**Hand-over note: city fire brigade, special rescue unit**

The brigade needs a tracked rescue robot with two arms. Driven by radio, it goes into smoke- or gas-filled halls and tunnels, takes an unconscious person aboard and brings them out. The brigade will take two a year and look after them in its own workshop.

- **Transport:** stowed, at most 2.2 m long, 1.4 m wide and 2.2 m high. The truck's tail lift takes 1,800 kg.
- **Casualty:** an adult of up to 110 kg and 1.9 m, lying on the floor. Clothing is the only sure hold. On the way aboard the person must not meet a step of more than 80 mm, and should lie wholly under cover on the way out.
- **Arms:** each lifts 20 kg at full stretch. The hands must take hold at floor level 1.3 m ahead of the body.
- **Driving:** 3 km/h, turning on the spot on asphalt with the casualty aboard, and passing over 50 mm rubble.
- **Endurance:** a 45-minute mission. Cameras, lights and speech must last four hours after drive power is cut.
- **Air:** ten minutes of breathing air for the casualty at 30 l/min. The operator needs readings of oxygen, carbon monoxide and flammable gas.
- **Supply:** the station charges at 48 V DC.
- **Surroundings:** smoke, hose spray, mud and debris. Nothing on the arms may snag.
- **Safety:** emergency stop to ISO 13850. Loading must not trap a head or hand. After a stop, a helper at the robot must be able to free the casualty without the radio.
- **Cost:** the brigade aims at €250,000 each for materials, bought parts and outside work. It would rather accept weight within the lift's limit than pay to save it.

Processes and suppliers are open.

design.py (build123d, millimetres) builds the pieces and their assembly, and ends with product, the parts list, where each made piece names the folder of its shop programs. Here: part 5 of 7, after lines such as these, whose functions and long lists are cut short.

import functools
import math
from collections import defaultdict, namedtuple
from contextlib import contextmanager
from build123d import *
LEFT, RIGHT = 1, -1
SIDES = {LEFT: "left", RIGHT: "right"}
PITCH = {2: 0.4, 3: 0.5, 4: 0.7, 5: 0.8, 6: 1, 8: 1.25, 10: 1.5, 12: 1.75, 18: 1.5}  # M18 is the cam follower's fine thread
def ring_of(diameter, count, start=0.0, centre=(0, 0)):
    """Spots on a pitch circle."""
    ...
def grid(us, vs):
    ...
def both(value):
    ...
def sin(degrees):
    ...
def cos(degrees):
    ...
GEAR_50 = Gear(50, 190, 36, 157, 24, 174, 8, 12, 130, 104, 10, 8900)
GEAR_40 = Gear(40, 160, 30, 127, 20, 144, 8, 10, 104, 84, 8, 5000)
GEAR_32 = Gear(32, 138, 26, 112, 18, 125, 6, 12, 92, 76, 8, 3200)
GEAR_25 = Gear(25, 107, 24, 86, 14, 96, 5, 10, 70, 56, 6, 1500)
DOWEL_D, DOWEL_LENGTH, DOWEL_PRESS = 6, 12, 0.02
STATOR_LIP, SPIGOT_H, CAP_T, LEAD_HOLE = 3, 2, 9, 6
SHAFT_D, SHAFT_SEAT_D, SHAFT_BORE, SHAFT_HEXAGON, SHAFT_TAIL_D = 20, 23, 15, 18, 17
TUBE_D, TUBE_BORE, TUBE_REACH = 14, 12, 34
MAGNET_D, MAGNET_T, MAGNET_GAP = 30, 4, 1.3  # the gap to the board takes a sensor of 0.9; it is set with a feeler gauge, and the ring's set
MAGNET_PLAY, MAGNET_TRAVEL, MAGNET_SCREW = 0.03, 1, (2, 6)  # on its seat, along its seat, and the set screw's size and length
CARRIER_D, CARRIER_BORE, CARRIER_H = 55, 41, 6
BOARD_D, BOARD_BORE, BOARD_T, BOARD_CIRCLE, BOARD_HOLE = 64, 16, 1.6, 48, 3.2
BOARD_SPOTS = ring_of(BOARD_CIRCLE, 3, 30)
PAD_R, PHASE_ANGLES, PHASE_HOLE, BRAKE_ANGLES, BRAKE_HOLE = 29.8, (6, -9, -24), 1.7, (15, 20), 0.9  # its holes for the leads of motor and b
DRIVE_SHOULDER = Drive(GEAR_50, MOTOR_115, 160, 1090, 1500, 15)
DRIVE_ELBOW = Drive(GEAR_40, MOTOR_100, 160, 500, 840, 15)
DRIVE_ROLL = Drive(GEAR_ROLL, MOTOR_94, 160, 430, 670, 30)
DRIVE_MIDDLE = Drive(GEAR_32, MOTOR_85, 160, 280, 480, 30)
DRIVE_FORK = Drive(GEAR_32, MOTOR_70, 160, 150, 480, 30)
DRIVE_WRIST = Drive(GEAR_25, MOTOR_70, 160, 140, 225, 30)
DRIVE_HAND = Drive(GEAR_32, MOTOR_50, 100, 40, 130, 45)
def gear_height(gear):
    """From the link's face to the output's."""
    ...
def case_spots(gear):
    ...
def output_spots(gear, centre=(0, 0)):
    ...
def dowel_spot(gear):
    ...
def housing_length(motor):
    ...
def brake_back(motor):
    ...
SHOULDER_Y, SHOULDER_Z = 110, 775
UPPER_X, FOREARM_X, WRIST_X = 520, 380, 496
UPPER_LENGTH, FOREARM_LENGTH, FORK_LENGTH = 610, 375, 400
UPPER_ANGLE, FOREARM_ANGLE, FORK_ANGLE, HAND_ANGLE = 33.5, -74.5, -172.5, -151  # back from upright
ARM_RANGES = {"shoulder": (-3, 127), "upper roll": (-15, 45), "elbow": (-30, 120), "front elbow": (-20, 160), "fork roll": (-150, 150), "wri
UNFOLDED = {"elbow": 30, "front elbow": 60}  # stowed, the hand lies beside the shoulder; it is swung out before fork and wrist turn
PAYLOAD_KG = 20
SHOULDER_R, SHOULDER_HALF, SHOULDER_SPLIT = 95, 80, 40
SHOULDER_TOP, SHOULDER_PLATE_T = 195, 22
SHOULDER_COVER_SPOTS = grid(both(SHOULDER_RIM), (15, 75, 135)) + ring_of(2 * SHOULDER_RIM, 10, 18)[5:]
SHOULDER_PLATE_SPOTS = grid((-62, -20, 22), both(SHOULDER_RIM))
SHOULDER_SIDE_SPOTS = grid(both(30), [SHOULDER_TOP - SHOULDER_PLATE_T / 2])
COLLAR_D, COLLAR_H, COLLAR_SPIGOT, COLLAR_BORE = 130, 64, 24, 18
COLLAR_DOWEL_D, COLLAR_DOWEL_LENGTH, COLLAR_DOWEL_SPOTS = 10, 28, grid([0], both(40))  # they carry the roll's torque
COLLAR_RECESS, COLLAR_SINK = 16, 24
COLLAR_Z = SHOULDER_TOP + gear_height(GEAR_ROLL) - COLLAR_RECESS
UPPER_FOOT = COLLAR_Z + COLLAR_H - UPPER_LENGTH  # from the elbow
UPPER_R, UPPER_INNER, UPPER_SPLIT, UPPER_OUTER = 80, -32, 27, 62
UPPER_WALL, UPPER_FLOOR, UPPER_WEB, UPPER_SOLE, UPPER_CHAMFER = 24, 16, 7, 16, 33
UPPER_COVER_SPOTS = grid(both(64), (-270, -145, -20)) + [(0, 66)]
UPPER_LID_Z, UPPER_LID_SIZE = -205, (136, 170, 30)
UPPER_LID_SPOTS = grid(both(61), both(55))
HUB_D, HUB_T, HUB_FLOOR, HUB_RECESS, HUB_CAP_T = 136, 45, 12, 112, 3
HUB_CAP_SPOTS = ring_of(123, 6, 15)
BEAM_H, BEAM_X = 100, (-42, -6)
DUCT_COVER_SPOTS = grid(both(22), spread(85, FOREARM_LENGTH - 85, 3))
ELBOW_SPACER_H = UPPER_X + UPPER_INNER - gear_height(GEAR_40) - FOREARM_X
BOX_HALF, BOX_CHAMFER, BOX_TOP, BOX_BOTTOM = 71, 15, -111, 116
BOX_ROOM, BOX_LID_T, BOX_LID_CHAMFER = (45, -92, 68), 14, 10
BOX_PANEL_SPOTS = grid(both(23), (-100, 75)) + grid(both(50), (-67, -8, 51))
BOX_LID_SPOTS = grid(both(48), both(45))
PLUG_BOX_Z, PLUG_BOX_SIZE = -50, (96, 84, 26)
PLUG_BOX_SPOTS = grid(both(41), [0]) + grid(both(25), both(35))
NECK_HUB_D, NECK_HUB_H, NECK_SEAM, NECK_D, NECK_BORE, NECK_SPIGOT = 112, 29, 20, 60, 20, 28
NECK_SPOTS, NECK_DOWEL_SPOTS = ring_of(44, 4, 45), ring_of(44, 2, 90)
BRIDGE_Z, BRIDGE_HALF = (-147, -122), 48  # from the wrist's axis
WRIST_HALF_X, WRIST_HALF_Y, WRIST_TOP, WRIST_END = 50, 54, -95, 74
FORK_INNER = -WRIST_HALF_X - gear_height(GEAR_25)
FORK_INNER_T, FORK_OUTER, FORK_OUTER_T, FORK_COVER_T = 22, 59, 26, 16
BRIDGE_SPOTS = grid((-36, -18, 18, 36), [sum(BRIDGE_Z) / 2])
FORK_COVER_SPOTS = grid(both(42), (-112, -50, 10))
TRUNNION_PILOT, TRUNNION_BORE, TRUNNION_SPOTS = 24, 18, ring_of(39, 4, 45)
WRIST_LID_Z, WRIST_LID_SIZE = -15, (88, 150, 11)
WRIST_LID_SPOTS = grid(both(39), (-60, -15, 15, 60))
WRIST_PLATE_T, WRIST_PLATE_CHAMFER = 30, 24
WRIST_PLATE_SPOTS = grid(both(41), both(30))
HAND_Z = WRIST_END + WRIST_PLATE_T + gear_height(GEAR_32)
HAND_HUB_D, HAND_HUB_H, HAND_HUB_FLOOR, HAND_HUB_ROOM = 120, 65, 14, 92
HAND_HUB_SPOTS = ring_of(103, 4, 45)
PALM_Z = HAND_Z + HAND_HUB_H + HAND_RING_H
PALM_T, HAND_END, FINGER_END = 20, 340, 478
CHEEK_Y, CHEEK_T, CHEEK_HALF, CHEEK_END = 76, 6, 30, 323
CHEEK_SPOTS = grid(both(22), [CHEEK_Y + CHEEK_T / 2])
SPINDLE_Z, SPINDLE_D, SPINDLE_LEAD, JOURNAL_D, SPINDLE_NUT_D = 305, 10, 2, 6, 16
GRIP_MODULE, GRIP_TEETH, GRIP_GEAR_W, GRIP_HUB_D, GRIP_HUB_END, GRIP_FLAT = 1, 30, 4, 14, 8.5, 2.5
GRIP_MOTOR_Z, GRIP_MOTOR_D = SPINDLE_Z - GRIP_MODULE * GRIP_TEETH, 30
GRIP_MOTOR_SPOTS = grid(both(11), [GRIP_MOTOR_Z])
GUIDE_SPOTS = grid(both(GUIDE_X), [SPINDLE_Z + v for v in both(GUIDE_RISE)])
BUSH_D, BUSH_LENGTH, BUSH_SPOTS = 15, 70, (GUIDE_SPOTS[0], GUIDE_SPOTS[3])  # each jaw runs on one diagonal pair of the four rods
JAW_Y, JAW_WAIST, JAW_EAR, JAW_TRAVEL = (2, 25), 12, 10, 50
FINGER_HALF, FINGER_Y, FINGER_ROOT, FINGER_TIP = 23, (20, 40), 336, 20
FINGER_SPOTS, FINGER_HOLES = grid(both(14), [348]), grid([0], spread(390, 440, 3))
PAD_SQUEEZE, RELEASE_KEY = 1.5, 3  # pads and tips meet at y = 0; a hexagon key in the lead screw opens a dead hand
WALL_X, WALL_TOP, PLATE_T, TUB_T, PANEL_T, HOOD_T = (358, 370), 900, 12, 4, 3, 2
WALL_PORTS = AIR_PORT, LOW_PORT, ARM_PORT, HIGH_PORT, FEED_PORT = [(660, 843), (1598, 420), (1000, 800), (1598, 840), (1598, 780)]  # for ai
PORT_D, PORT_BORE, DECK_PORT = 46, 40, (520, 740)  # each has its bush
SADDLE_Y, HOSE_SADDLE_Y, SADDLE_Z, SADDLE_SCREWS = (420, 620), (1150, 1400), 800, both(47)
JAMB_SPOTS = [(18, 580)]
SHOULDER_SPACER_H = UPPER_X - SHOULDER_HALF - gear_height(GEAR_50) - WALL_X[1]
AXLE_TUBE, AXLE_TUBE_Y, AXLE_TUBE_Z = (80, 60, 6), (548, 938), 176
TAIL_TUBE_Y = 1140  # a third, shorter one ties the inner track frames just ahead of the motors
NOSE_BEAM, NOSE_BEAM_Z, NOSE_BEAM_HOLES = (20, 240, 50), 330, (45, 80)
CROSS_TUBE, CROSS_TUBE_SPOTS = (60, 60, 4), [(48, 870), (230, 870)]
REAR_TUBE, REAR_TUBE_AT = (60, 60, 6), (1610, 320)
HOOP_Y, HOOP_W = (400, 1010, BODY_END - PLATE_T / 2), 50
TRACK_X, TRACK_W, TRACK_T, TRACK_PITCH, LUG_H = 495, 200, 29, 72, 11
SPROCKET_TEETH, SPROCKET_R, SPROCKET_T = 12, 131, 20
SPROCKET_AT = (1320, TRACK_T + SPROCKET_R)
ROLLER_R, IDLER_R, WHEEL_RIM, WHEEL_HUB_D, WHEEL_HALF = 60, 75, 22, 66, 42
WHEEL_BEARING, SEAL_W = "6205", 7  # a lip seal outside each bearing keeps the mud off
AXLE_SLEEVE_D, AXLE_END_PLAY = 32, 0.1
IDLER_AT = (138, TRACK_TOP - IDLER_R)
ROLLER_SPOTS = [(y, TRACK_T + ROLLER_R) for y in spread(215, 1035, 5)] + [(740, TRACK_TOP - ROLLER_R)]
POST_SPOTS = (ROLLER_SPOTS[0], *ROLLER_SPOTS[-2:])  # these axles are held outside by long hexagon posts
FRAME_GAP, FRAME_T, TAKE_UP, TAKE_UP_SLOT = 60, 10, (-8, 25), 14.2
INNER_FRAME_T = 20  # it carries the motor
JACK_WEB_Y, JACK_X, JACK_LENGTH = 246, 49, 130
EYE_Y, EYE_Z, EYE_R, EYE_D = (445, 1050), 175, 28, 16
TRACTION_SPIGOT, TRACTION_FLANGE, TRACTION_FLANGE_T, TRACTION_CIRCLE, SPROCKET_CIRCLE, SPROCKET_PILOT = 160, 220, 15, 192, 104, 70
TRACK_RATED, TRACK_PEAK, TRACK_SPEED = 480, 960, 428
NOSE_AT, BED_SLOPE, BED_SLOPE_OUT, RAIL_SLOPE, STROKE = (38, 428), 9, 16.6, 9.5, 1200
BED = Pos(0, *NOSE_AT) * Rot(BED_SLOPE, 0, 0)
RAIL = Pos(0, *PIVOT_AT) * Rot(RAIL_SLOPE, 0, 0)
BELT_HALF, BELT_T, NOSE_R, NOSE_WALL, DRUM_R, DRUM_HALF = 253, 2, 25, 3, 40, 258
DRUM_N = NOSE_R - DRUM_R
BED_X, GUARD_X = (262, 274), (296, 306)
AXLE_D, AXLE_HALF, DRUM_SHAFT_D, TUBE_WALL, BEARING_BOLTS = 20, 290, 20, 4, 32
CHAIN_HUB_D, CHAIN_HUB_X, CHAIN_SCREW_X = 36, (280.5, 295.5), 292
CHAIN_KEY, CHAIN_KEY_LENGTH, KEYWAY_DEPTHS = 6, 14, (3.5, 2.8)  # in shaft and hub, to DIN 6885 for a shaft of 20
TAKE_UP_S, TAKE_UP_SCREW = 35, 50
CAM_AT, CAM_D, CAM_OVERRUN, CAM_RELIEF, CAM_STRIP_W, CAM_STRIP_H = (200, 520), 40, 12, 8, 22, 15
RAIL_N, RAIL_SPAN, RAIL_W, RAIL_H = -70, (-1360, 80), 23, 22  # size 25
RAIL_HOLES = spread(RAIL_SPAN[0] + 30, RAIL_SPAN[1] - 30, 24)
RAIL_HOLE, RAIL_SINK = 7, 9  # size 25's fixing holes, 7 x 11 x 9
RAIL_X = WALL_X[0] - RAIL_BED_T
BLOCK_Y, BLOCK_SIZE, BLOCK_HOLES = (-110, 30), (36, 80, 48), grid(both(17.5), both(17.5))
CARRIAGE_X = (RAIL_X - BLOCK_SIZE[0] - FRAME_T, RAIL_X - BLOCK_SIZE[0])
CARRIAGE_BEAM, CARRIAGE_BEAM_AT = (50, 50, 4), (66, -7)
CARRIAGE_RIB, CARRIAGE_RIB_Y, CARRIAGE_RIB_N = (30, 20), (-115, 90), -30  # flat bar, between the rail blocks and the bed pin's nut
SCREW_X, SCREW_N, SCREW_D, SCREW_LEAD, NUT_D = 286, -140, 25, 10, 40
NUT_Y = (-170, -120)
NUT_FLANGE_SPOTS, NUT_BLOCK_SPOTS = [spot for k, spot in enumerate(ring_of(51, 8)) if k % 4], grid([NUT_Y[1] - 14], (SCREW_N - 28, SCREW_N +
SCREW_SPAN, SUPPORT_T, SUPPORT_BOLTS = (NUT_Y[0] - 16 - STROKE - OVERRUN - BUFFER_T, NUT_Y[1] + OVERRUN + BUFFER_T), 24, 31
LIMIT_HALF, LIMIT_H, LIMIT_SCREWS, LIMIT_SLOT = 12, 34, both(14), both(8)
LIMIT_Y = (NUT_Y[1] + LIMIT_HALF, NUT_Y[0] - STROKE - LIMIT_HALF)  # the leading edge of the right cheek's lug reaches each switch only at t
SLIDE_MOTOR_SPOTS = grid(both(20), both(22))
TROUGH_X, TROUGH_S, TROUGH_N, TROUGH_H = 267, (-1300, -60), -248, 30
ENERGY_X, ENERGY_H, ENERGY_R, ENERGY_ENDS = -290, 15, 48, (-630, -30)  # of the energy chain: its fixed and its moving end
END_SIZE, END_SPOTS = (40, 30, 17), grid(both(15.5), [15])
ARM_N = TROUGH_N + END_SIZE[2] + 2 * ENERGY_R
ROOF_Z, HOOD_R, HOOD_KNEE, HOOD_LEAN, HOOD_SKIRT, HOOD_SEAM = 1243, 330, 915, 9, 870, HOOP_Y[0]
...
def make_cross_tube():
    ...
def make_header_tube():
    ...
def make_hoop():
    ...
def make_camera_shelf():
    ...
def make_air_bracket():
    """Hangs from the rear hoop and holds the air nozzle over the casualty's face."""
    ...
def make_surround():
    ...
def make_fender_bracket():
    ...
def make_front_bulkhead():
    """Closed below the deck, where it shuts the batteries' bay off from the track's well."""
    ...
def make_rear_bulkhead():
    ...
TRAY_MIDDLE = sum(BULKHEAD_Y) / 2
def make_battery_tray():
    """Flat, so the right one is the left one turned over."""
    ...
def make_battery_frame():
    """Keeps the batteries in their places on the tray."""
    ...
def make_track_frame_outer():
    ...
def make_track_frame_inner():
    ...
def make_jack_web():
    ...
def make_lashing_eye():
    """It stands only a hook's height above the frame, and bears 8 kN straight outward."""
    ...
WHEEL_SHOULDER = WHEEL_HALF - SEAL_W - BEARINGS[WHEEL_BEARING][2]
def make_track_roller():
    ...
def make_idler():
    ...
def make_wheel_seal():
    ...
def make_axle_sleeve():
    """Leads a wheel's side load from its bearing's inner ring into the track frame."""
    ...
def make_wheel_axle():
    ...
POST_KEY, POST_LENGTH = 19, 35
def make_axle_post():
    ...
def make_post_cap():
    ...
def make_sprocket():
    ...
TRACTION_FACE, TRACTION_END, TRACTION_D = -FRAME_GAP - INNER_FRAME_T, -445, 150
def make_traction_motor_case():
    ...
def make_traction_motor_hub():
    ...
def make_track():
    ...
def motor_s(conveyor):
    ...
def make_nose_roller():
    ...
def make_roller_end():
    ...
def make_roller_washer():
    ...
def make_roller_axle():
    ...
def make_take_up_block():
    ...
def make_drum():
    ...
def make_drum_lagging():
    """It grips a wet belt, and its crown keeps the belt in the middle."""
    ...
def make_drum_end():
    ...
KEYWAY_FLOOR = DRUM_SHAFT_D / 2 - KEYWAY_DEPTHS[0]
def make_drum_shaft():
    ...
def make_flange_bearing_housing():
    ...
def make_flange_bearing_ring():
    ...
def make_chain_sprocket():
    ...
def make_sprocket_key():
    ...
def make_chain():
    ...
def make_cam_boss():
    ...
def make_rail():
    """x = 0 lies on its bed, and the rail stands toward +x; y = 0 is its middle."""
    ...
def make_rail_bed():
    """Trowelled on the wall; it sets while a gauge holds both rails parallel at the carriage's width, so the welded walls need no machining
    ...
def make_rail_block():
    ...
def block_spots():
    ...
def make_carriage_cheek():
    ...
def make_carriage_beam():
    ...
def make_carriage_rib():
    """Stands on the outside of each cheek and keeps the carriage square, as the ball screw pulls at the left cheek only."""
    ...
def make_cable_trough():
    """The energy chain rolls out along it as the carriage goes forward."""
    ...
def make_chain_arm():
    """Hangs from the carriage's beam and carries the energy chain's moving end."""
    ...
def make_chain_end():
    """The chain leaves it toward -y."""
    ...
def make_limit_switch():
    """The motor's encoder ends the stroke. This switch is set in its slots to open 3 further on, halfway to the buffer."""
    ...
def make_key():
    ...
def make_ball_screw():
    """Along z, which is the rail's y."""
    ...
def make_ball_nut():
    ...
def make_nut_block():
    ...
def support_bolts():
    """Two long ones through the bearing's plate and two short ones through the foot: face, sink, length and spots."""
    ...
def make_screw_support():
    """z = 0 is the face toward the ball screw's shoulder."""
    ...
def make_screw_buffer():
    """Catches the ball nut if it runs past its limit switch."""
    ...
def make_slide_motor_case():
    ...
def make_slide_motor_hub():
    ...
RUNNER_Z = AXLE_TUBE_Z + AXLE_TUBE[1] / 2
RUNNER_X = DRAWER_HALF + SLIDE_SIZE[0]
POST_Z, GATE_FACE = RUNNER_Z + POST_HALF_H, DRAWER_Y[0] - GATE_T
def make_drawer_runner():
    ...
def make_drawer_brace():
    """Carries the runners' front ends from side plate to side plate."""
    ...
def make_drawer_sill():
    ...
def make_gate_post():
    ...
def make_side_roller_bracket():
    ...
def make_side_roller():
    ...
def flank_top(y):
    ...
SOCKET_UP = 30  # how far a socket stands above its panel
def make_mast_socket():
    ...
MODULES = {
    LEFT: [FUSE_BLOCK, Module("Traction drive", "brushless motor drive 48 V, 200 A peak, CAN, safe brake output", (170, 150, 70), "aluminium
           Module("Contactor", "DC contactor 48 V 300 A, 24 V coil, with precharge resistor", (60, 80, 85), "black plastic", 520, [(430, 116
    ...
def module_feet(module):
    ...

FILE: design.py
def electrics_tray(side):
    inner, floor, outer = WALL_X[1] + TUB_T / 2, ELECTRICS_Z - TUB_T / 2, SKIRT_X - 17
    with BuildPart() as part:
        slab("y", ELECTRICS_Y, bent_section([(side * inner, HOOD_SKIRT - 12), (side * inner, floor), (side * outer, floor), (side * outer, ELECTRICS_Z + 50)], TUB_T, TUB_T))
        wall = functools.partial(on, "+x" if side == LEFT else "-x", side * (WALL_X[1] + TUB_T))
        clear(wall(ELECTRICS_SPOTS), 6, TUB_T)
        slab("x", sorted((side * WALL_X[1], side * (WALL_X[1] + TUB_T))), disc(PORT_D + 10, ARM_PORT), CUT)
        tap(on("+z", ELECTRICS_Z, [(side * x + u, y + v) for module in MODULES[side] for x, y in module.spots for u, v in module_feet(module)]), 4, TUB_T, through=True)
    return part.part


@made("Power tray", GALVANISED, "zinc steel")
def make_power_tray():
    return electrics_tray(LEFT)


@made("Control tray", GALVANISED, "zinc steel")
def make_control_tray():
    return electrics_tray(RIGHT)


CHARGER_SIZE, CHARGER_FOOT_T = (60, 110, 150), 4


@bought("Drive charger", "DC charger 48 V to 57.6 V, 14 A, for lead-acid batteries, starts on flat ones, fused", "aluminium", 1600)
def make_drive_charger():
    """Hangs on the left wall, by the threads that hold the air cylinder on the right."""
    (depth, length, height), foot = CHARGER_SIZE, AIR_SPOTS[-1][0] - AIR_AT[1]
    with BuildPart() as part:
        block((0, CHARGER_FOOT_T), both(foot + 10), both(height / 2))
        block((CHARGER_FOOT_T, depth), both(length / 2), both(height / 2))
        clear(on("+x", CHARGER_FOOT_T, grid(both(foot), both((AIR_STRAP_Z[1] - AIR_STRAP_Z[0]) / 2))), 6, CHARGER_FOOT_T)
    return part.part


AIR_TOP = 385


@bought("Air cylinder", "breathing air cylinder 2 l, 200 bar, with filling valve, regulator and 24 V solenoid valve", "#b8b8b0 paint", 4200, material="steel")
def make_air_cylinder():
    with BuildPart() as part:
        turned([(0, 0), (AIR_D - 16, 0), (AIR_D, 10), (AIR_D, 290), (AIR_D - 20, 320), (32, 338), (32, 350), (46, 350), (46, AIR_TOP), (0, AIR_TOP)], 0)
    return part.part


@bought("Air nozzle", "bell diffuser 120 mm for breathing air, with an M6 stud and a socket for an 8 mm hose", "white plastic", 90, threads=[{"male": True, "d": 6, "pitch": PITCH[6], "from": [0, 0, 0], "to": [0, 0, -8]}])
def make_air_nozzle():
    neck = 2 * NOZZLE_INLET
    with BuildPart() as part:
        turned([(0, -8), (6, -8), (6, 0), (NOZZLE_NECK_D, 0), (NOZZLE_NECK_D, neck), (NOZZLE_D, NOZZLE_H), (NOZZLE_D - 6, NOZZLE_H), (NOZZLE_NECK_D - 6, neck), (10, neck), (10, 8), (0, 8)], 0)
        drill(on("-y", -NOZZLE_NECK_D / 2, [(0, NOZZLE_INLET)]), 6, NOZZLE_NECK_D / 2)
    return part.part


@bought("Air strap", "saddle clip 100 mm, stainless", "stainless steel", 110, material="steel")
def make_air_strap():
    foot, radius = AIR_SPOTS[-1][0] - AIR_AT[1], AIR_D / 2
    with BuildPart() as part:
        block((0, HOOD_T), both(foot + 10), both(12))
        slab("z", both(12), Pos(radius, 0) * Rot(0, 0, 90) * tongue(radius + HOOD_T, radius))
        slab("z", both(12), Pos(radius, 0) * Rot(0, 0, 90) * tongue(radius, radius), CUT)
        clear(on("+x", HOOD_T, grid(both(foot), [0])), 6, HOOD_T)
    return part.part


# ---------------------------------------------------------------- putting it together

COPIES, BODIES, STEPS = defaultdict(list), defaultdict(list, chassis=[]), [[]]
JOINS, JOINTS, STOPS, COUPLES, DRIVES, FOLLOWERS, CABLES, TOOLS, WHEELS = ([] for _ in range(9))
SOCKETS = {}  # the masts' sockets, by their (x, y)
HOME = Location()
UP, DOWN, AHEAD, BACK = Vector(0, 0, 1), Vector(0, 0, -1), Vector(0, -1, 0), Vector(0, 1, 0)


def toward(frame, way="+z"):
    """One of a frame's own directions, in the robot."""
    return (frame * Pos(WAYS[way])).position - frame.position


def point(frame, *local):
    return (frame * Pos(*local)).position


def numbers(vector):
    return [round(v, 5) for v in vector]


def copy_of(body, make, place):
    PIECES[make.name] = make.entry
    COPIES[make.name].append(place * make())
    BODIES[body].append(f"{make.name}-{len(COPIES[make.name])}")
    return BODIES[body][-1]


def step(names, way=None, travel=0, **more):
    STEPS[-1].append({"put": names, **({"from": numbers(way), "travel": travel} if way is not None and STEPS[-1] else {}), **more})


def put(body, make, place=HOME, way=None, travel=60, **more):
    """Puts one copy in, from that way."""
    name = copy_of(body, make, place)
    step([name], way, travel, **more)
    return name


def put_unit(parts, place, way=None, travel=60, **more):
    """Puts in the parts of one bought unit together: (body, piece) each."""
    names = [copy_of(body, make, place) for body, make in parts]
    step(names, way, travel, **more)
    return names


def moves(*vectors):
    return [numbers(Vector(v)) for v in vectors]

def fasten(body, kind, size, length, places, frame=HOME, sink=0, then=(), **more):
    """Drives screws in at places of a frame. then: the further moves of a way in that isn't straight."""
    alike = defaultdict(list)
    for place in places:
        alike[tuple(numbers(toward(frame * place)))].append(copy_of(body, screw(kind, size, length), frame * place))
    for way, names in alike.items():
        out = length + sink + 2
        step(names, path=moves(Vector(way) * out, *then), **more) if then else step(names, way, out, **more)
    return [name for names in alike.values() for name in names]


@contextmanager
def aside(name, way=None, travel=60, **more):
    """What is put in within this is built on the bench, and goes in as one."""
    STEPS.append([])
    yield
    steps = STEPS.pop()
    STEPS[-1].append({"group": name, "steps": steps})
    step(["@" + name], way, travel, **more)


def join(how, first, *others):
    JOINS.extend([first, other, how] for other in others)


def hinge(name, base, moves, at, axis, **more):
    JOINTS.append({"name": name, "type": "hinge", "on": base, "moves": moves, "at": numbers(at), "axis": numbers(axis), **more})


def slide(name, base, moves, at, axis, travel, **more):
    JOINTS.append({"name": name, "type": "slide", "on": base, "moves": moves, "at": numbers(at), "axis": numbers(axis), "range": list(travel), **more})


def stop(joint, at, *between):
    STOPS.append({"joint": joint, "at": at, "between": list(between)})


def cable(d, *corners, finish="black rubber", lies_on="chassis"):
    """Lays a cable along corners, (body, point) each or a point of the body it lies on, and rounds them to three diameters."""
    bodies, points = zip(*[c if isinstance(c, tuple) and isinstance(c[0], str) else (lies_on, Vector(c)) for c in corners])
    legs = [b - a for a, b in zip(points, points[1:])]
    wanted = [0] + [3.1 * d * math.tan(math.radians(u.get_angle(v)) / 2) for u, v in zip(legs, legs[1:])] + [0]
    through = []
    for body, start, end_body, leg, first, last in zip(bodies, points, bodies[1:], legs, wanted, wanted[1:]):
        share, along = min(1, leg.length / (first + last + 1e-9)), leg.normalized()
        for on_body, at in ((body, start + along * first * share), (end_body, start + leg - along * last * share)):
            if not through or math.dist(through[-1][1], tuple(at)) > 1:
                through.append([on_body, numbers(at), numbers(along)])
    CABLES.append({"d": d, "finish": finish, "through": through})


def via(body, frame, *places):
    return [(body, point(frame, *at)) for at in places]


def copies(name):
    return COPIES[name]


Fitted = namedtuple("Fitted", "name frame out_frame holder driven board drive")


def build_drive(name, drive, frame, out_frame, holder, driven, base, axis, longer=0, **limits):
    """One arm joint's drive, built on the bench and bolted into its link. holder carries the gear's case, driven its output; base is the one nearer the chassis."""
    gear, motor, rotor = drive.gear, drive.motor, name + " rotor"
    make_housing, make_cap, make_shaft, make_tube = CARTRIDGES[motor]
    out, rear = toward(frame), toward(frame, "-z")
    cap_at = frame * Pos(0, 0, -housing_length(motor))
    brake_at = cap_at * Pos(0, 0, -CAP_T)
    carrier_at = frame * Pos(0, 0, brake_back(motor)) * Rot(0, 180, 0)
    reach = TUBE_REACH - tube_end(motor) + 5
    with aside(name + " drive", out, reach):
        case, output, wave = (copy_of(*part) for part in zip((holder, driven, rotor), gear_unit(drive), (frame, out_frame, frame)))
        step([case, output, wave])
        with aside(name + " motor", rear, 30):  # all its presses are made with the shaft's end on the anvil; it then slides into the gear
            shaft = put(rotor, make_shaft, frame)
            front_inner, front_outer = put_unit(zip((rotor, holder), bearing("6804")), frame * Pos(0, 0, -SPIGOT_H), out, 30)
            tube_bush = put(rotor, make_tube_bush, frame * Pos(0, 0, shaft_end(motor)), rear, 12)
            with aside(name + " stator", rear, reach):  # shims in the air gap centre the rotor until the motor is on the gear
                housing = put(holder, make_housing, frame)
                stator, magnets = put_unit(zip((holder, rotor), motor_kit(motor)), frame, rear, reach)
            with aside(name + " cap", rear, 40):  # goes onto the shaft by a sleeve on its bearing's inner ring
                cap = put(holder, make_cap, cap_at)
                inner, outer = put_unit(zip((rotor, holder), bearing("6804")), cap_at * Pos(0, 0, -BEARINGS["6804"][2]), out, 15)
                bush = put(holder, make_lead_bush, brake_at * Pos(-lead_radius(motor), 0, 0), rear, 15)
        fasten(holder, CAP, motor.tie_screw, motor.tie_length, on("-z", motor.tie_screw + 0.5, ring_of(motor.tie_circle, 4, 45)), brake_at)
        put_unit(zip((holder, rotor), brake_kit(motor.brake)), brake_at, rear, 30)
        fasten(holder, CAP, 3, motor.brake.length + motor.brake.length % 2, on("-z", 3.5 - motor.brake.length, ring_of(motor.brake.circle, 3, 90)), brake_at)
        rotor_ring_at, output_ring_at = frame * Pos(0, 0, shaft_end(motor) + MAGNET_T), frame * Pos(0, 0, tube_end(motor) + MAGNET_TRAVEL + MAGNET_T)
        put(rotor, make_rotor_magnet_ring, rotor_ring_at, rear, 10)
        board = fit_board(holder, carrier_at)
        join("glue", put(driven, make_tube, frame, rear, reach), output)
        put(driven, make_output_magnet_ring, output_ring_at, rear, 10)
        for body, at, seat_d in ((rotor, rotor_ring_at, SHAFT_TAIL_D), (driven, output_ring_at, TUBE_D)):
            fasten(body, GRUB, *MAGNET_SCREW, on("+y", seat_d / 2 + MAGNET_SCREW[1], [(0, -MAGNET_T / 2)]), at)
        join("press", shaft, inner, front_inner, tube_bush)
        join("glue", case, front_outer)  # with anaerobic retaining compound, or the rotor's magnetic pull would walk the ring round its seat
        join("glue", shaft, wave, magnets)
        join("glue", housing, stator)
        join("press", cap, outer, bush)
    fasten(holder, CAP, gear.screw, 5 * round((gear.flange_t + 1.8 * gear.screw) / 5) + longer, on("+z", gear.flange_t, case_spots(gear)), frame)
    hinge(name, base, driven if base == holder else holder, frame.position, axis, **limits)
    hinge(rotor, holder, rotor, frame.position, axis)
    COUPLES.append({"follows": rotor, "drive": name, "ratio": -drive.ratio if base == holder else drive.ratio, "between": [wave, output], "unit": True})
    DRIVES.append({"joint": name, "by": [stator, magnets], "rated": drive.rated, "peak": drive.peak, "speed": drive.speed, "brake": True})
    wire_drive(holder, frame, motor, board)
    return Fitted(name, frame, out_frame, holder, driven, board, drive)


def fit_board(body, at):
    put(body, make_board_carrier, at, toward(at), 15)
    board_at = at * Pos(0, 0, CARRIER_H)
    put(body, make_driver_board, board_at, toward(at), 15)
    fasten(body, CAP, 3, 12, on("+z", BOARD_T, BOARD_SPOTS), board_at)
    return board_at


def press_dowel(body, link, gear, out_frame):
    """The dowel that clocks a link on a gear's output; it is pressed in while the link lies on the anvil."""
    at = out_frame * on("+z", gear_height(gear) - DOWEL_LENGTH / 2, dowel_spot(gear))[0]
    join("press", link, put(body, dowel(DOWEL_D, DOWEL_LENGTH), at, -toward(out_frame), 12))


def put_on_output(fitted, make, place, travel):
    """A link gets its dowel on the bench, and then slips onto a drive's output."""
    with aside(f"{fitted.name} {make.name.lower()}", toward(fitted.out_frame), travel):
        link = put(fitted.driven, make, place)
        press_dowel(fitted.driven, link, fitted.drive.gear, fitted.out_frame)
    return link


def onto_output(fitted, length, height, spots=None, **more):
    """Screws into a drive's output, their heads so high over its face."""
    gear = fitted.drive.gear
    fasten(fitted.driven, CAP, gear.out_screw, length, on("+z", gear_height(gear) + height, spots or output_spots(gear)), fitted.out_frame, **more)


def under(face, gear):
    """The frame of a gear whose output lies against that face of a link."""
    return face * Rot(180, 0, 0) * Pos(0, 0, -gear_height(gear))


def link_frame(side, x, origin, angle):
    return Plane((side * x, *origin), x_dir=(side, 0, 0), z_dir=(0, sin(angle), cos(angle))).location


def further(origin, length, angle):
    return origin[0] + length * sin(angle), origin[1] + length * cos(angle)


def fit_lid(body, make, at, spots, size_of_screw, length):
    put(body, make, at, toward(at), 20)
    fasten(body, CAP, size_of_screw, length, on("+z", 4, spots), at)


def build_hand(name, frame, hand, drive):
    """The gripper, on the output of the hand's roll drive."""
    tip, across = toward(frame), toward(frame, "+y")
    spindle, pinion = name + " spindle", name + " pinion"
    halves = {name + " front finger": frame, name + " rear finger": frame * Rot(0, 0, 180)}
    if across.dot(AHEAD) < 0:
        halves = dict(zip(halves, reversed(halves.values())))
    put_on_output(drive, make_hand_hub, frame * Pos(0, 0, HAND_Z), 20)
    onto_output(drive, 25, HAND_HUB_FLOOR)
    put(hand, make_hand_ring, frame * Pos(0, 0, HAND_Z + HAND_HUB_H), tip, 20)
    screw_at = frame * on("+y", 0, [(0, SPINDLE_Z)])[0] * Rot(0, 0, 90)
    motor_at = frame * on("+y", CHEEK_Y, [(0, GRIP_MOTOR_Z)])[0]
    rotor_at = motor_at * Rot(0, 0, 90 + 180 / GRIP_TEETH)
    with aside(name + " gripper", tip, 40):
        lead = copy_of(spindle, make_lead_screw, screw_at)
        nuts = [copy_of(jaw, make_lead_nut, half * on("+y", 0, [(0, SPINDLE_Z)])[0]) for jaw, half in halves.items()]
        step([lead, *nuts])
        slides = []
        for jaw, half in halves.items():
            with aside(jaw + " slide", toward(half, "+y"), 145):
                slides.append(put(jaw, make_jaw_slide, half))
                join("press", slides[-1], *[put(jaw, make_jaw_bush, half * place, toward(half, "-y"), 30) for place in on("+y", JAW_Y[1], BUSH_SPOTS)])
        rods = [put(hand, make_guide_rod, frame * place, across, 170) for place in on("+y", 0, GUIDE_SPOTS)]
        for half in halves.values():
            inner, outer = put_unit([(spindle, make_flanged_inner_ring), (hand, make_flanged_outer_ring)], half * on("+y", CHEEK_Y, [(0, SPINDLE_Z)])[0], toward(half, "+y"), 20)
            join("press", put(hand, make_gripper_cheek, half, toward(half, "+y"), 20), outer, *rods)
            join("press", lead, inner)
        case, shaft = copy_of(hand, make_gripper_motor_case, motor_at), copy_of(pinion, make_gripper_motor_shaft, rotor_at)
        step([case, shaft], path=moves(-across * 16, -tip * 70))
        fasten(hand, CAP, 3, 8, on("+y", CHEEK_Y + CHEEK_T - 3.2, GRIP_MOTOR_SPOTS), frame)
        wheels = []
        for body, at in ((spindle, screw_at * Pos(0, 0, GRIP_GEAR_Y)), (pinion, rotor_at * Pos(0, 0, GRIP_GEAR_Y - CHEEK_Y))):
            wheels.append(put(body, make_gripper_gear, at, across, 15))
            fasten(body, GRUB, 3, 4, on("+y", GRIP_FLAT + 4, [(0, GRIP_SCREW_Z)]), at)
        put(hand, make_palm, frame, -tip, 20)
        fasten(hand, CAP, 3, 20, on("-z", PALM_Z + 7, CHEEK_SPOTS + [(u, -v) for u, v in CHEEK_SPOTS]), frame)
        board = fit_board(hand, frame * on("-z", PALM_Z)[0])
    fasten(hand, CAP, 5, 35, on("+z", PALM_Z + PALM_T - 8, HAND_HUB_SPOTS), frame)
    put(hand, make_hand_shell, halves[name + " rear finger"], tip, 140)
    fasten(hand, BUTTON, 4, 10, hand_screws(), frame)
    hinge(spindle, hand, spindle, screw_at.position, across)
    hinge(pinion, hand, pinion, motor_at.position, across)
    for (jaw, half), jaw_slide, lead_nut in zip(halves.items(), slides, nuts):
        join("press", jaw_slide, lead_nut)
        with aside(jaw, toward(half, "+y"), 80):
            finger = put(jaw, make_finger, half)
            join("glue", finger, *[put(jaw, make, half, toward(half, "-y"), 15) for make in (make_finger_pad, make_finger_tip)])
        fasten(jaw, CAP, 5, 30, on("+y", FINGER_Y[1] - 5, FINGER_SPOTS), half)
        slide(jaw, hand, jaw, screw_at.position, toward(half, "+y"), (-PAD_SQUEEZE, JAW_TRAVEL))
    front, rear = halves
    COUPLES.append({"follows": spindle, "drive": front, "ratio": 360 / SPINDLE_LEAD, "between": [lead, nuts[0]], "unit": True})
    COUPLES.append({"follows": rear, "drive": spindle, "ratio": SPINDLE_LEAD / 360, "between": [nuts[1], lead], "unit": True})
    COUPLES.append({"follows": pinion, "drive": spindle, "ratio": -1, "between": wheels[::-1]})
    DRIVES.append({"joint": front, "by": [case, shaft], "rated": 600, "peak": 1000, "speed": 20})  # for both fingers together; the hand's board closes them with 800, and the lead screw locks itself
    cable(2.5, *via(hand, board, (PAD_R, 0, -3), (0, 0, -3)), *via(hand, frame, *[(0, y, z) for y, z in ((0, PALM_Z + PALM_T + 7), (-52, PALM_Z + PALM_T + 7), (-52, GRIP_MOTOR_Z), (CHEEK_Y - 110, GRIP_MOTOR_Z))]))
    TOOLS.append({"on": BODIES[hand][-1], "at": numbers(point(frame, 0, 0, FINGER_END - FINGER_TIP)), "payload_kg": PAYLOAD_KG})
    return board


def build_arm(side):
    name = SIDES[side]
    shoulder, upper, forearm, elbow, fork, wrist, hand = (f"{name} {link}" for link in ("shoulder link", "upper arm", "forearm", "elbow housing", "fork", "wrist housing", "hand"))
    j1 = (SHOULDER_Y, SHOULDER_Z)
    j3 = further(j1, UPPER_LENGTH, UPPER_ANGLE)
    j4 = further(j3, FOREARM_LENGTH, FOREARM_ANGLE)
    j6 = further(j4, FORK_LENGTH, FORK_ANGLE)
    at_shoulder, at_upper = link_frame(side, UPPER_X, j1, UPPER_ANGLE), link_frame(side, UPPER_X, j3, UPPER_ANGLE)
    at_forearm, at_elbow = link_frame(side, FOREARM_X, j3, FOREARM_ANGLE), link_frame(side, WRIST_X, j4, FORK_ANGLE)
    at_fork, at_wrist = link_frame(side, WRIST_X, j6, FORK_ANGLE), link_frame(side, WRIST_X, j6, HAND_ANGLE)
    outboard, pitch = Vector(side, 0, 0), Vector(1, 0, 0)

    def drive(joint, kind, frame, out_frame, holder, driven, base, axis, **more):
        if joint in ("fork roll", "wrist", "hand roll"):
            more["after"] = {f"{name} {first}": angle for first, angle in UNFOLDED.items()}
        return build_drive(f"{name} {joint}", kind, frame, out_frame, holder, driven, base, axis, range=list(ARM_RANGES[joint]), **more)

    def roll_drive(joint, kind, frame, holder, driven):
        return drive(joint, kind, frame, frame, holder, driven, holder, toward(frame) * side)

    pad = on("-x" if side == LEFT else "+x", side * (WALL_X[1] + SHOULDER_SPACER_H), [j1])[0]
    elbow_out = under(at_forearm * forearm_hub(0) * Pos(0, 0, ELBOW_SPACER_H), GEAR_40)
    front_elbow_out = under(at_forearm * forearm_hub(FOREARM_LENGTH), GEAR_32)
    with aside(name + " arm", outboard, 40):
        put(shoulder, make_shoulder_housing, at_shoulder)
        d1 = drive("shoulder", DRIVE_SHOULDER, at_shoulder * on("-x", -SHOULDER_HALF)[0], pad * Pos(0, 0, -gear_height(GEAR_50)), shoulder, "chassis", "chassis", pitch)
        put_on_output(d1, make_shoulder_spacer, pad, 15)
        put(shoulder, make_shoulder_plate, at_shoulder, toward(at_shoulder), 20)
        fasten(shoulder, CAP, 6, 25, on("+z", SHOULDER_TOP - 8, SHOULDER_PLATE_SPOTS), at_shoulder)
        d2 = roll_drive("upper roll", DRIVE_ROLL, at_shoulder * Pos(0, 0, SHOULDER_TOP), shoulder, upper)
        put(shoulder, make_shoulder_cover, at_shoulder, outboard, 40)
        fasten(shoulder, CAP, 5, 35, on("+x", SHOULDER_HALF - 15, SHOULDER_COVER_SPOTS), at_shoulder)
        fasten(shoulder, CAP, 5, 16, on("+x", SHOULDER_HALF - 5, SHOULDER_SIDE_SPOTS), at_shoulder)

        put_on_output(d2, make_collar, at_shoulder * Pos(0, 0, COLLAR_Z), 15)
        onto_output(d2, 40, COLLAR_H - COLLAR_RECESS - COLLAR_SINK, collar_spots(False))
        with aside(upper, toward(at_upper), 20):
            pins = sunk(on("-z", UPPER_FOOT, COLLAR_DOWEL_SPOTS), UPPER_SOLE)
            join("press", put(upper, make_upper_arm, at_upper), *[put(upper, dowel(COLLAR_DOWEL_D, COLLAR_DOWEL_LENGTH), at_upper * pin, -toward(at_upper), 20) for pin in pins])
        onto_output(d2, 80, COLLAR_H - COLLAR_RECESS + UPPER_SOLE, collar_spots(True))
        d3 = drive("elbow", DRIVE_ELBOW, at_upper * on("-x", UPPER_INNER)[0], elbow_out, upper, forearm, upper, -pitch)
        put(upper, make_upper_arm_cover, at_upper, outboard, 40)
        fasten(upper, CAP, 5, 20, on("+x", UPPER_OUTER - 25, UPPER_COVER_SPOTS), at_upper)
        fit_lid(upper, make_upper_arm_lid, at_upper * on("-x", UPPER_INNER, [(0, UPPER_LID_Z)])[0], UPPER_LID_SPOTS, 4, 12)

        put_on_output(d3, make_elbow_spacer, elbow_out * Pos(0, 0, gear_height(GEAR_40)), 15)
        with aside(forearm, -outboard, 15):
            beam = put(forearm, make_forearm, at_forearm)
            join("press", beam, put(forearm, dowel(DOWEL_D, 20), at_forearm * forearm_dowel() * Pos(0, 0, -HUB_FLOOR), outboard, 15))
            press_dowel(forearm, beam, GEAR_32, front_elbow_out)
            put(forearm, make_duct_cover, at_forearm, outboard, 15)
            fasten(forearm, BUTTON, 4, 10, on("+x", BEAM_X[1] + 2, DUCT_COVER_SPOTS), at_forearm)
            fasten(forearm, BUTTON, 4, 8, beam_edge_screws(), at_forearm)
        onto_output(d3, 80, ELBOW_SPACER_H + HUB_FLOOR)

        with aside(elbow, outboard, 15):
            put(elbow, make_elbow_housing, at_elbow)
            d4 = drive("front elbow", DRIVE_MIDDLE, at_elbow * on("-x", -BOX_HALF)[0], front_elbow_out, elbow, forearm, forearm, -pitch, longer=10)
            d5 = roll_drive("fork roll", DRIVE_FORK, at_elbow * Pos(0, 0, BOX_BOTTOM), elbow, fork)
            for face in (at_elbow, at_elbow * Rot(0, 0, 180)):
                put(elbow, make_elbow_panel, face, toward(face, "+y"), 15)
                fasten(elbow, BUTTON, 4, 8, on("+y", BOX_HALF, BOX_PANEL_SPOTS), face)
            put(elbow, make_elbow_lid, at_elbow, -toward(at_elbow), 15)
            fasten(elbow, CAP, 4, 16, on("-z", BOX_TOP - BOX_LID_T + 5, BOX_LID_SPOTS), at_elbow)
            fit_lid(elbow, make_plug_box, at_elbow * on("+x", BOX_HALF, [(0, PLUG_BOX_Z)])[0], PLUG_BOX_SPOTS, 4, 12)
            put_on_output(d5, make_neck, d5.frame * Pos(0, 0, gear_height(GEAR_32)), 15)
            onto_output(d5, 30, NECK_HUB_H - 9)
            with aside(fork, toward(at_fork), 15):
                pins = sunk(on("-z", BRIDGE_Z[0], NECK_DOWEL_SPOTS), 12)
                join("press", put(fork, make_fork_bridge, at_fork), *[put(fork, dowel(DOWEL_D, 20), at_fork * pin, -toward(at_fork), 15) for pin in pins])
            fasten(fork, CAP, 6, 30, on("+z", BRIDGE_Z[1] - 7, NECK_SPOTS), at_fork)
            with aside(wrist, path=moves(-outboard * 3, toward(at_fork) * 60)):
                put(wrist, make_wrist_housing, at_wrist)
                trunnion_at = at_wrist * on("+x", WRIST_HALF_X)[0]
                trunnion = put(wrist, make_trunnion, trunnion_at, outboard, 15)
                fasten(wrist, CAP, 4, 12, on("+z", 4, TRUNNION_SPOTS), trunnion_at)
                inner, _ = put_unit(zip((wrist, fork), bearing("6805")), at_fork * on("+x", FORK_OUTER + 1)[0], outboard, 15)  # while the bare housing lies on the anvil
                join("press", trunnion, inner, put(wrist, make_trunnion_bush, trunnion_at, outboard, 25))
                d6 = drive("wrist", DRIVE_WRIST, at_wrist * on("-x", -WRIST_HALF_X)[0], under(at_fork * on("+x", FORK_INNER)[0], GEAR_25), wrist, fork, fork, -pitch)
                put(wrist, make_wrist_plate, at_wrist, toward(at_wrist), 15)
                fasten(wrist, CAP, 6, 30, on("+z", WRIST_END + WRIST_PLATE_T - 12, WRIST_PLATE_SPOTS), at_wrist)
                d7 = roll_drive("hand roll", DRIVE_HAND, at_wrist * Pos(0, 0, WRIST_END + WRIST_PLATE_T), wrist, hand)
                for way, y in (("+y", WRIST_HALF_Y), ("-y", -WRIST_HALF_Y)):
                    fit_lid(wrist, make_wrist_lid, at_wrist * on(way, y, [(0, WRIST_LID_Z)])[0], [(u, v * (1 if way == "-y" else -1)) for u, v in WRIST_LID_SPOTS], 3, 10)
                plate = put_on_output(d6, make_fork_inner_plate, at_fork, 15)
                onto_output(d6, 25, FORK_INNER_T - 6)
                join("press", plate, put(fork, make_fork_plug, at_fork * on("-x", FORK_INNER - FORK_INNER_T)[0], -outboard, 15))
            fasten(fork, CAP, 8, 25, on("-x", FORK_INNER - FORK_INNER_T + 8, BRIDGE_SPOTS), at_fork)
            put(fork, make_fork_outer_plate, at_fork, outboard, 15)
            fasten(fork, CAP, 8, 25, on("+x", FORK_OUTER + FORK_OUTER_T - 12, BRIDGE_SPOTS), at_fork)
            put(fork, make_fork_cover, at_fork, outboard, 15)
            fasten(fork, CAP, 4, 12, on("+x", FORK_OUTER + FORK_OUTER_T + FORK_COVER_T - 12, FORK_COVER_SPOTS), at_fork)
            hand_board = build_hand(name, at_wrist, hand, d7)
        onto_output(d4, 25, HUB_FLOOR)
        for z in (0, FOREARM_LENGTH):
            cap_at = at_forearm * Pos(-HUB_T - HUB_CAP_T, 0, z) * on("+x", 0)[0]
            put(forearm, make_hub_cap, cap_at, -outboard, 15)
            fasten(forearm, BUTTON, 4, 10, on("-z", 0, HUB_CAP_SPOTS), cap_at)
    onto_output(d1, 35, SHOULDER_SPACER_H + PLATE_T, then=(-outboard * 110, DOWN * 30, AHEAD * 400))
    links = list(zip((shoulder, upper, forearm, elbow, fork, wrist, hand), (at_shoulder, at_upper, at_forearm, at_elbow, at_fork, at_wrist, at_wrist)))
    for core in range(3):
        wire_arm(side, core, links, (d1, d2, d3, d4, d5, d6, d7), hand_board)


def across(side, x, spots=((0, 0),), inward=False):
    """Places on a face at x of one side that looks outboard, or inboard."""
    return on("+x" if (side == LEFT) != inward else "-x", side * x, spots)


def turned_for(side):
    """A piece that is drawn on the left, about its own y = 0, is turned round for the right."""
    return Rot(0, 0, 0 if side == LEFT else 180)


def turned_over(side):
    """Or it is turned over, about its own z = 0."""
    return Rot(0, 0 if side == LEFT else 180, 0)


def socket_top(panel_z, x, y):
    return Pos(x, y, panel_z + SOCKET_UP)


def flank_socket(side, spot):
    return socket_top(flank_top(spot[1]), side * spot[0], spot[1])


def weld_socket(onto, place):
    socket = SOCKETS[place.position.X, place.position.Y] = put("chassis", make_mast_socket, place, AHEAD)
    join("weld", onto, socket)


def fit_collar(make, place):
    join("press", SOCKETS[place.position.X, place.position.Y], put("chassis", make, place * Pos(0, 0, -SOCKET_UP), UP, SOCKET_UP + 5))

def build_chassis():
    """One weldment, painted after welding."""
    axles = [put("chassis", make_axle_tube, Pos(0, y, AXLE_TUBE_Z), DOWN) for y in AXLE_TUBE_Y]
    tail = put("chassis", make_tail_tube, Pos(0, TAIL_TUBE_Y, AXLE_TUBE_Z), DOWN)
    walls = {}
    for side in SIDES:
        outboard = Vector(side, 0, 0)
        with aside(f"{SIDES[side]} wall", outboard, 220):
            walls[side] = put("chassis", make_side_plate, Pos(0 if side == LEFT else -sum(WALL_X), 0, 0))
            join("weld", walls[side], put("chassis", make_cam_boss, across(side, WALL_X[0], [CAM_AT], inward=True)[0], -outboard))
            join("weld", walls[side], put("chassis", make_nose_beam, Pos(side * (WALL_X[1] + NOSE_BEAM[0] / 2), 0, NOSE_BEAM_Z), outboard))
            if side == RIGHT:
                join("weld", walls[side], put("chassis", make_cable_trough, RAIL, -outboard))
        join("weld", walls[side], *axles, tail)
    header = put("chassis", make_header_tube, HOME, UP, 80)
    tubes = [header, put("chassis", make_cross_tube, Pos(0, *CROSS_TUBE_SPOTS[1]), UP, 80), put("chassis", make_rear_tube, Pos(0, *REAR_TUBE_AT), BACK, 80)]
    hoops = [put("chassis", make_hoop, Pos(0, y, 0), UP) for y in HOOP_Y]
    join("weld", hoops[-1], put("chassis", make_air_bracket, HOME, AHEAD))
    join("weld", put("chassis", make_camera_shelf, HOME, UP), *tubes[:2])
    surround = put("chassis", make_surround, HOME, AHEAD)
    runners = [put("chassis", make_drawer_runner, Pos(side * (RUNNER_X + RUNNER[0] / 2), 0, 0), UP) for side in SIDES]
    join("weld", axles[0], *runners)
    join("weld", put("chassis", make_drawer_brace, Pos(0, BRACE_Y, RUNNER_Z - SILL[1] / 2), DOWN), *runners, *walls.values())
    for y, spots in ((DOCK_Y, [(-POST_HOLE_X, LEFT)]), (DRAWER_Y[0], [(side * (GATE_HALF - POST / 2), side) for side in SIDES])):
        sill = put("chassis", make_drawer_sill, Pos(0, y + POST_BOLT_AT[1], RUNNER_Z - SILL[1] / 2), DOWN)
        posts = [put("chassis", make_gate_post, Pos(x, y, POST_Z) * turned_over(side), UP) for x, side in spots]
        join("weld", sill, *posts, *(runners if y == DOCK_Y else ()))
    for runner, post in zip(runners, posts):
        join("weld", runner, post)
    bracket, _ = put_unit([("chassis", make_side_roller_bracket), ("side roller", make_side_roller)], HOME, UP)
    join("weld", posts[-1], bracket)
    hinge("side roller", "chassis", "side roller", (-GATE_HALF, *SIDE_ROLLER_AT), (1, 0, 0))
    weld_socket(hoops[-1], socket_top(ROOF_Z, *AERIAL_AT))
    for side in SIDES:
        outboard = Vector(side, 0, 0)
        join("weld", walls[side], *tubes, *hoops, surround)
        inner = put("chassis", make_track_frame_inner, Pos(side * (TRACK_X - FRAME_GAP - INNER_FRAME_T / 2), 0, 0), outboard, 150)
        web = put("chassis", make_jack_web, Pos(side * TRACK_X, 0, 0), outboard, 150)
        outer = put("chassis", make_track_frame_outer, Pos(side * (TRACK_X + FRAME_GAP + FRAME_T / 2), 0, 0), outboard)
        join("weld", inner, web, *axles, tail)
        join("weld", outer, web, *axles, *[put("chassis", make_lashing_eye, Pos(side * (TRACK_X + FRAME_GAP + FRAME_T + EYE_D / 2), y, EYE_Z), outboard) for y in EYE_Y])
        bulkheads = [put("chassis", make, Pos(0, y, 0) * turned_for(side), outboard) for make, y in zip((make_front_bulkhead, make_rear_bulkhead), BULKHEAD_Y)]
        weld_socket(bulkheads[1], flank_socket(side, MAST_AT))
        if side == RIGHT:
            weld_socket(bulkheads[0], flank_socket(side, POST_AT))
        tray = put("chassis", make_battery_tray, Pos(0, TRAY_MIDDLE, SKIRT_BOTTOM + TRAY_T / 2) * turned_over(side), outboard, 250)
        join("weld", walls[side], tray, *bulkheads, put("chassis", make_fender_bracket, Pos(0, BRACKET_Y, 0) * turned_for(side), outboard))
        join("weld", tray, *bulkheads, put("chassis", make_battery_frame, Pos(side * BATTERY_X, 0, SKIRT_BOTTOM + TRAY_T), outboard, 250))
    for side in SIDES:
        inboard = Vector(-side, 0, 0)
        join("press", walls[side], *[put("chassis", make_port_bush, place, inboard, 20) for place in across(side, WALL_X[0], WALL_PORTS, inward=True)])
        for place in across(side, WALL_X[0], grid(SADDLE_Y + HOSE_SADDLE_Y * (side == RIGHT), [SADDLE_Z]), inward=True):
            put("chassis", make_cable_saddle, place, inboard, 20)
            fasten("chassis", BUTTON, 5, 10, on("+z", 2, grid([0], SADDLE_SCREWS)), place)
        fasten("chassis", BUTTON, 5, 10, across(side, WALL_X[1], JAMB_SPOTS))
    return walls


def build_track(side):
    name, outboard = SIDES[side], Vector(side, 0, 0)
    wheels = {}
    for label, make, spot, way in [("idler", make_idler, IDLER_AT, AHEAD), ("top roller", make_track_roller, ROLLER_SPOTS[-1], UP)] + [(f"roller {k + 1}", make_track_roller, spot, DOWN) for k, spot in enumerate(ROLLER_SPOTS[:-1])]:
        body, at = f"{name} {label}", across(side, TRACK_X, [spot])[0]
        with aside(body, way, 60):
            wheels[body] = put(body, make, at)
            axle = put("chassis", make_wheel_axle, at, outboard, 120)
            for end in (at, at * Rot(180, 0, 0)):
                inner, outer = put_unit(zip(("chassis", body), bearing(WHEEL_BEARING)), end * Pos(0, 0, WHEEL_SHOULDER), toward(end), 45)
                join("press", axle, inner)
                join("glue", axle, put("chassis", make_axle_sleeve, end, toward(end), 30))
                join("press", wheels[body], outer, put(body, make_wheel_seal, end * Pos(0, 0, WHEEL_HALF), toward(end), 30))
        fasten("chassis", HEX, 12, 35, on("-z", TRACTION_FACE), at)
        outside = at * Pos(0, 0, FRAME_GAP + FRAME_T)
        post = put("chassis", make_axle_post if spot in POST_SPOTS else screw(HEX, 12, 30), outside, outboard, 32)
        if spot == ROLLER_SPOTS[-2]:
            join("press", post, put("chassis", make_post_cap, outside * Pos(0, 0, POST_LENGTH), outboard, 15))
        hinge(body, "chassis", body, at.position, (1, 0, 0))
    for x in both(JACK_X):
        at = on("+y", IDLER_AT[0] + AXLE_SLEEVE_D / 2 + JACK_LENGTH, [(side * TRACK_X + x, IDLER_AT[1])])[0]
        put("chassis", nut(10), on("+y", JACK_WEB_Y + PLATE_T, [(side * TRACK_X + x, IDLER_AT[1])])[0], path=moves(BACK * 15, UP * 60, outboard * 200))
        fasten("chassis", HEX, 10, JACK_LENGTH, [at], then=(UP * 60, outboard * 200))
    body, at = name + " sprocket", across(side, TRACK_X, [SPROCKET_AT])[0]
    motor = put_unit([("chassis", make_traction_motor_case), (body, make_traction_motor_hub)], at, path=moves(-outboard * 90, DOWN * 200))
    fasten("chassis", CAP, 10, 35, on("-z", TRACTION_FACE - TRACTION_FLANGE_T, ring_of(TRACTION_CIRCLE, 8, 22.5)), at, then=(-outboard * 370, DOWN * 300))
    sprocket = put(body, make_sprocket, at, outboard, 30)
    fasten(body, HEX, 12, 40, on("+z", SPROCKET_T / 2, ring_of(SPROCKET_CIRCLE, 8, 22.5)), at)
    track = put("chassis", make_track, Pos(side * TRACK_X, 0, 0), in_place="wound")  # levered over the wheels with the idler drawn back
    hinge(name + " track", "chassis", body, at.position, (1, 0, 0))
    DRIVES.append({"joint": name + " track", "by": motor, "rated": TRACK_RATED, "peak": TRACK_PEAK, "speed": TRACK_SPEED, "brake": True})
    COUPLES.extend({"follows": joint, "drive": name + " track", "between": [wheel, sprocket], "belt": track} for joint, wheel in wheels.items())
    WHEELS.append([name + " track", sprocket])


def fit_chain_end(body, which, face, thickness, then=()):
    """A bracket of the energy chain, on the face of a sheet. then: the further moves of its nuts' way in."""
    at = RAIL * Pos(ENERGY_X, ENERGY_ENDS[which], face) * Rot(0, 180 * which, 0)
    put(body, make_chain_end, at, toward(at), 35)
    fasten(body, CAP, 3, 25, on("+z", END_SIZE[2], END_SPOTS), at)
    step([copy_of(body, lock_nut(3), at * place) for place in on("-z", -thickness, END_SPOTS)], path=moves(-toward(at) * 10, *then))


def build_slide(walls):
    along, middle = toward(RAIL, "+y"), sum(RAIL_SPAN) / 2
    for side in SIDES:
        wall = RAIL * Pos(side * RAIL_X, 0, RAIL_N) * turned_over(-side)
        join("glue", walls[side], put("chassis", make_rail_bed, wall * Pos(0, middle, 0), Vector(-side, 0, 0), 40))
        blocks = [copy_of("carriage", make_rail_block, wall * Pos(0, y, 0)) for y in BLOCK_Y]
        step([copy_of("chassis", make_rail, wall * Pos(0, middle, 0))] + blocks, Vector(-side, 0, 0), 40)
        fasten("chassis", CAP, 6, 25, on("+x", RAIL_H - RAIL_SINK, grid(RAIL_HOLES[:-4], [0])), wall, sink=RAIL_SINK, then=(Vector(-side * 100, 0, 0), along * 1700))
        fasten("chassis", CAP, 6, 25, on("+x", RAIL_H - RAIL_SINK, grid(RAIL_HOLES[-4:], [0])), wall, sink=RAIL_SINK, aside={name: numbers(along * -260) for name in blocks})
    from_rear = (Vector(120, 0, 0), along * 1700)
    for y in LIMIT_Y:
        at = RAIL * on("+x", -WALL_X[0], [(y, SCREW_N)])[0]
        put("chassis", make_limit_switch, at, path=moves(*from_rear))
        fasten("chassis", CAP, 4, 12, on("+z", 4, grid([0], LIMIT_SCREWS)), at, then=from_rear)
    fit_chain_end("chassis", 0, TROUGH_N, HOOD_T, from_rear)
    axis = RAIL * on("+y", 0, [(SCREW_X, SCREW_N)])[0]
    ends = [axis * Pos(0, 0, SCREW_SPAN[0]) * Rot(180, 0, 0), axis * Pos(0, 0, SCREW_SPAN[1])]
    with aside("screw drive", path=moves(UP * 3, (-120, 0, 0), UP * 100, along * 1700)):
        spindle, ball_nut = put_unit([("ball screw", make_ball_screw), ("carriage", make_ball_nut)], axis)
        runner = [ball_nut, put("carriage", make_nut_block, RAIL, along, 130), *fasten("carriage", CAP, 6, 20, on("-z", NUT_Y[0] - 10, NUT_FLANGE_SPOTS), axis)]
        for end in ends:
            buffer = put("chassis", make_screw_buffer, end, toward(end), 70)
            inner, outer = put_unit(zip(("ball screw", "chassis"), bearing("7204")), end, toward(end), 60)
            support = put("chassis", make_screw_support, end, toward(end), 110)
            join("press", spindle, inner)
            join("press", support, outer)
            join("glue", support, buffer)
        motor_at = ends[1] * Pos(0, 0, SUPPORT_T)
        join("press", spindle, put("ball screw", make_key, motor_at, toward(motor_at, "+y"), 10))
        motor = put_unit([("chassis", make_slide_motor_case), ("ball screw", make_slide_motor_hub)], motor_at, along, 40)
        fasten("chassis", CAP, 4, 14, on("+z", 8, SLIDE_MOTOR_SPOTS), motor_at)
    for end in ends:
        for x, sink, length, spots in support_bolts():
            fasten("chassis", CAP, 8, length, on("-x", x + sink, spots), end, sink=sink, aside={name: numbers(along * -200) for name in runner})
    with aside("carriage", path=moves(toward(RAIL) * 90, BACK * 12, UP * 170, AHEAD * 330, UP * 700)):
        beam = put("carriage", make_carriage_beam, RAIL * Pos(0, *CARRIAGE_BEAM_AT))
        for side in SIDES:
            cheek = put("carriage", make_carriage_cheek, RAIL * Pos(side * sum(CARRIAGE_X) / 2, 0, 0), Vector(side, 0, 0))
            rib = put("carriage", make_carriage_rib, RAIL * Pos(side * (CARRIAGE_X[1] + CARRIAGE_RIB[0] / 2), 0, CARRIAGE_RIB_N), Vector(side, 0, 0))
            join("weld", cheek, beam, rib)
        join("weld", beam, put("carriage", make_chain_arm, RAIL, -toward(RAIL)))
        fit_chain_end("carriage", 1, ARM_N, TUB_T)
    for side in SIDES:
        fasten("carriage", CAP, 6, 16, across(side, CARRIAGE_X[0], block_spots(), inward=True), RAIL)
    fasten("carriage", CAP, 8, 45, on("-x", 2 * SCREW_X - CARRIAGE_X[0] + 12, NUT_BLOCK_SPOTS), RAIL, sink=12)
    slide("slide", "chassis", "carriage", RAIL.position, -along, (0, STROKE))
    hinge("ball screw", "chassis", "ball screw", axis.position, along)
    COUPLES.append({"follows": "ball screw", "drive": "slide", "ratio": 360 / SCREW_LEAD, "between": [spindle, ball_nut], "unit": True})
    DRIVES.append({"joint": "slide", "by": motor, "rated": 3000, "peak": 6000, "speed": 100, "brake": True})


def bed_axis(s, n):
    return BED * on("+x", 0, [(s, n)])[0]


def build_rollers(name, conveyor):
    """Nose roller and drum, built on the bench and laid between the bed's sides."""
    roller, drum, left = name + " roller", name + " drum", Vector(1, 0, 0)
    at = bed_axis(conveyor.nose, 0)
    with aside(roller, -left, 60):
        tube = put(roller, make_nose_roller, at)
        axle = put("bed", make_roller_axle, at, left, 600)
        for end in (at * Pos(0, 0, DRUM_HALF), at * Rot(180, 0, 0) * Pos(0, 0, DRUM_HALF)):
            plug = put(roller, make_roller_end, end, toward(end), 60)
            inner, outer = put_unit(zip(("bed", roller), bearing("6804")), end * Pos(0, 0, -BEARINGS["6804"][2]), toward(end), 50)
            put("bed", make_roller_washer, end, toward(end), 40)
            join("glue", tube, plug)
            join("press", plug, outer)
            join("glue", axle, inner)
    at = bed_axis(conveyor.drum, DRUM_N)
    with aside(drum, -left, 60):
        shaft = put(drum, make_drum_shaft, at)
        discs = [put(drum, make_drum_end, end * Pos(0, 0, DRUM_HALF - 3), toward(end), 60) for end in (at, at * Rot(180, 0, 0))]
        shell = put(drum, make_drum, at, left, 600)
        join("weld", shaft, *discs)
        join("weld", shell, *discs)
        lagging = put(drum, make_drum_lagging, at, left, 600)
        join("glue", shell, lagging)
    hinge(roller, "bed", roller, bed_axis(conveyor.nose, 0).position, left)
    hinge(name + " belt", "bed", drum, at.position, left)
    return tube, lagging, shaft


def build_belt_drive(name, conveyor, motor, shaft):
    drum, pinion, left = name + " drum", name + " belt motor", Vector(1, 0, 0)
    for side in SIDES:
        at = BED * across(side, BED_X[1], [(conveyor.drum, DRUM_N)])[0]
        _, ring = put_unit([("bed", make_flange_bearing_housing), (drum, make_flange_bearing_ring)], at, toward(at), 40)
        fasten("bed", SUNK, 6, 16, on("+z", 5 - 0.08, grid(both(BEARING_BOLTS), [0])), at)
        join("glue", shaft, ring)
        block_at = BED * Pos(side * BED_X[1], conveyor.nose + TAKE_UP_S, 0) * turned_over(side)
        put("bed", make_take_up_block, block_at, Vector(side, 0, 0), 20)
        fasten("bed", CAP, 5, 25, on("+x", 15, grid([0], both(12))), block_at)
        put("bed", nut(6), block_at * on("+y", 7, [(8, 0)])[0], Vector(side, 0, 0), 20)
        fasten("bed", HEX, 6, TAKE_UP_SCREW, on("+y", AXLE_D / 2 + TAKE_UP_SCREW - TAKE_UP_S, [(8, 0)]), block_at)
    sprockets = []
    for body, s, on_shaft in ((drum, conveyor.drum, shaft), (pinion, motor_s(conveyor), motor[1])):
        at = bed_axis(s, DRUM_N)
        join("press", on_shaft, put(body, make_sprocket_key, at, left, 20))
        sprockets.append(put(body, make_chain_sprocket, at, left, 20))
        fasten(body, GRUB, 4, 5, on("+y", KEYWAY_FLOOR + CHAIN_KEY + 5, [(0, CHAIN_SCREW_X)]), at)
    chain = put("bed", make_chain, BED * Pos(0, conveyor.drum, DRUM_N), in_place="wound")  # riveted endless on the sprockets
    hinge(pinion, "bed", pinion, bed_axis(motor_s(conveyor), DRUM_N).position, left)
    COUPLES.append({"follows": pinion, "drive": name + " belt", "between": sprockets[::-1], "belt": chain})
    DRIVES.append({"joint": name + " belt", "by": motor, "rated": 30, "peak": 50, "speed": 150, "brake": True})
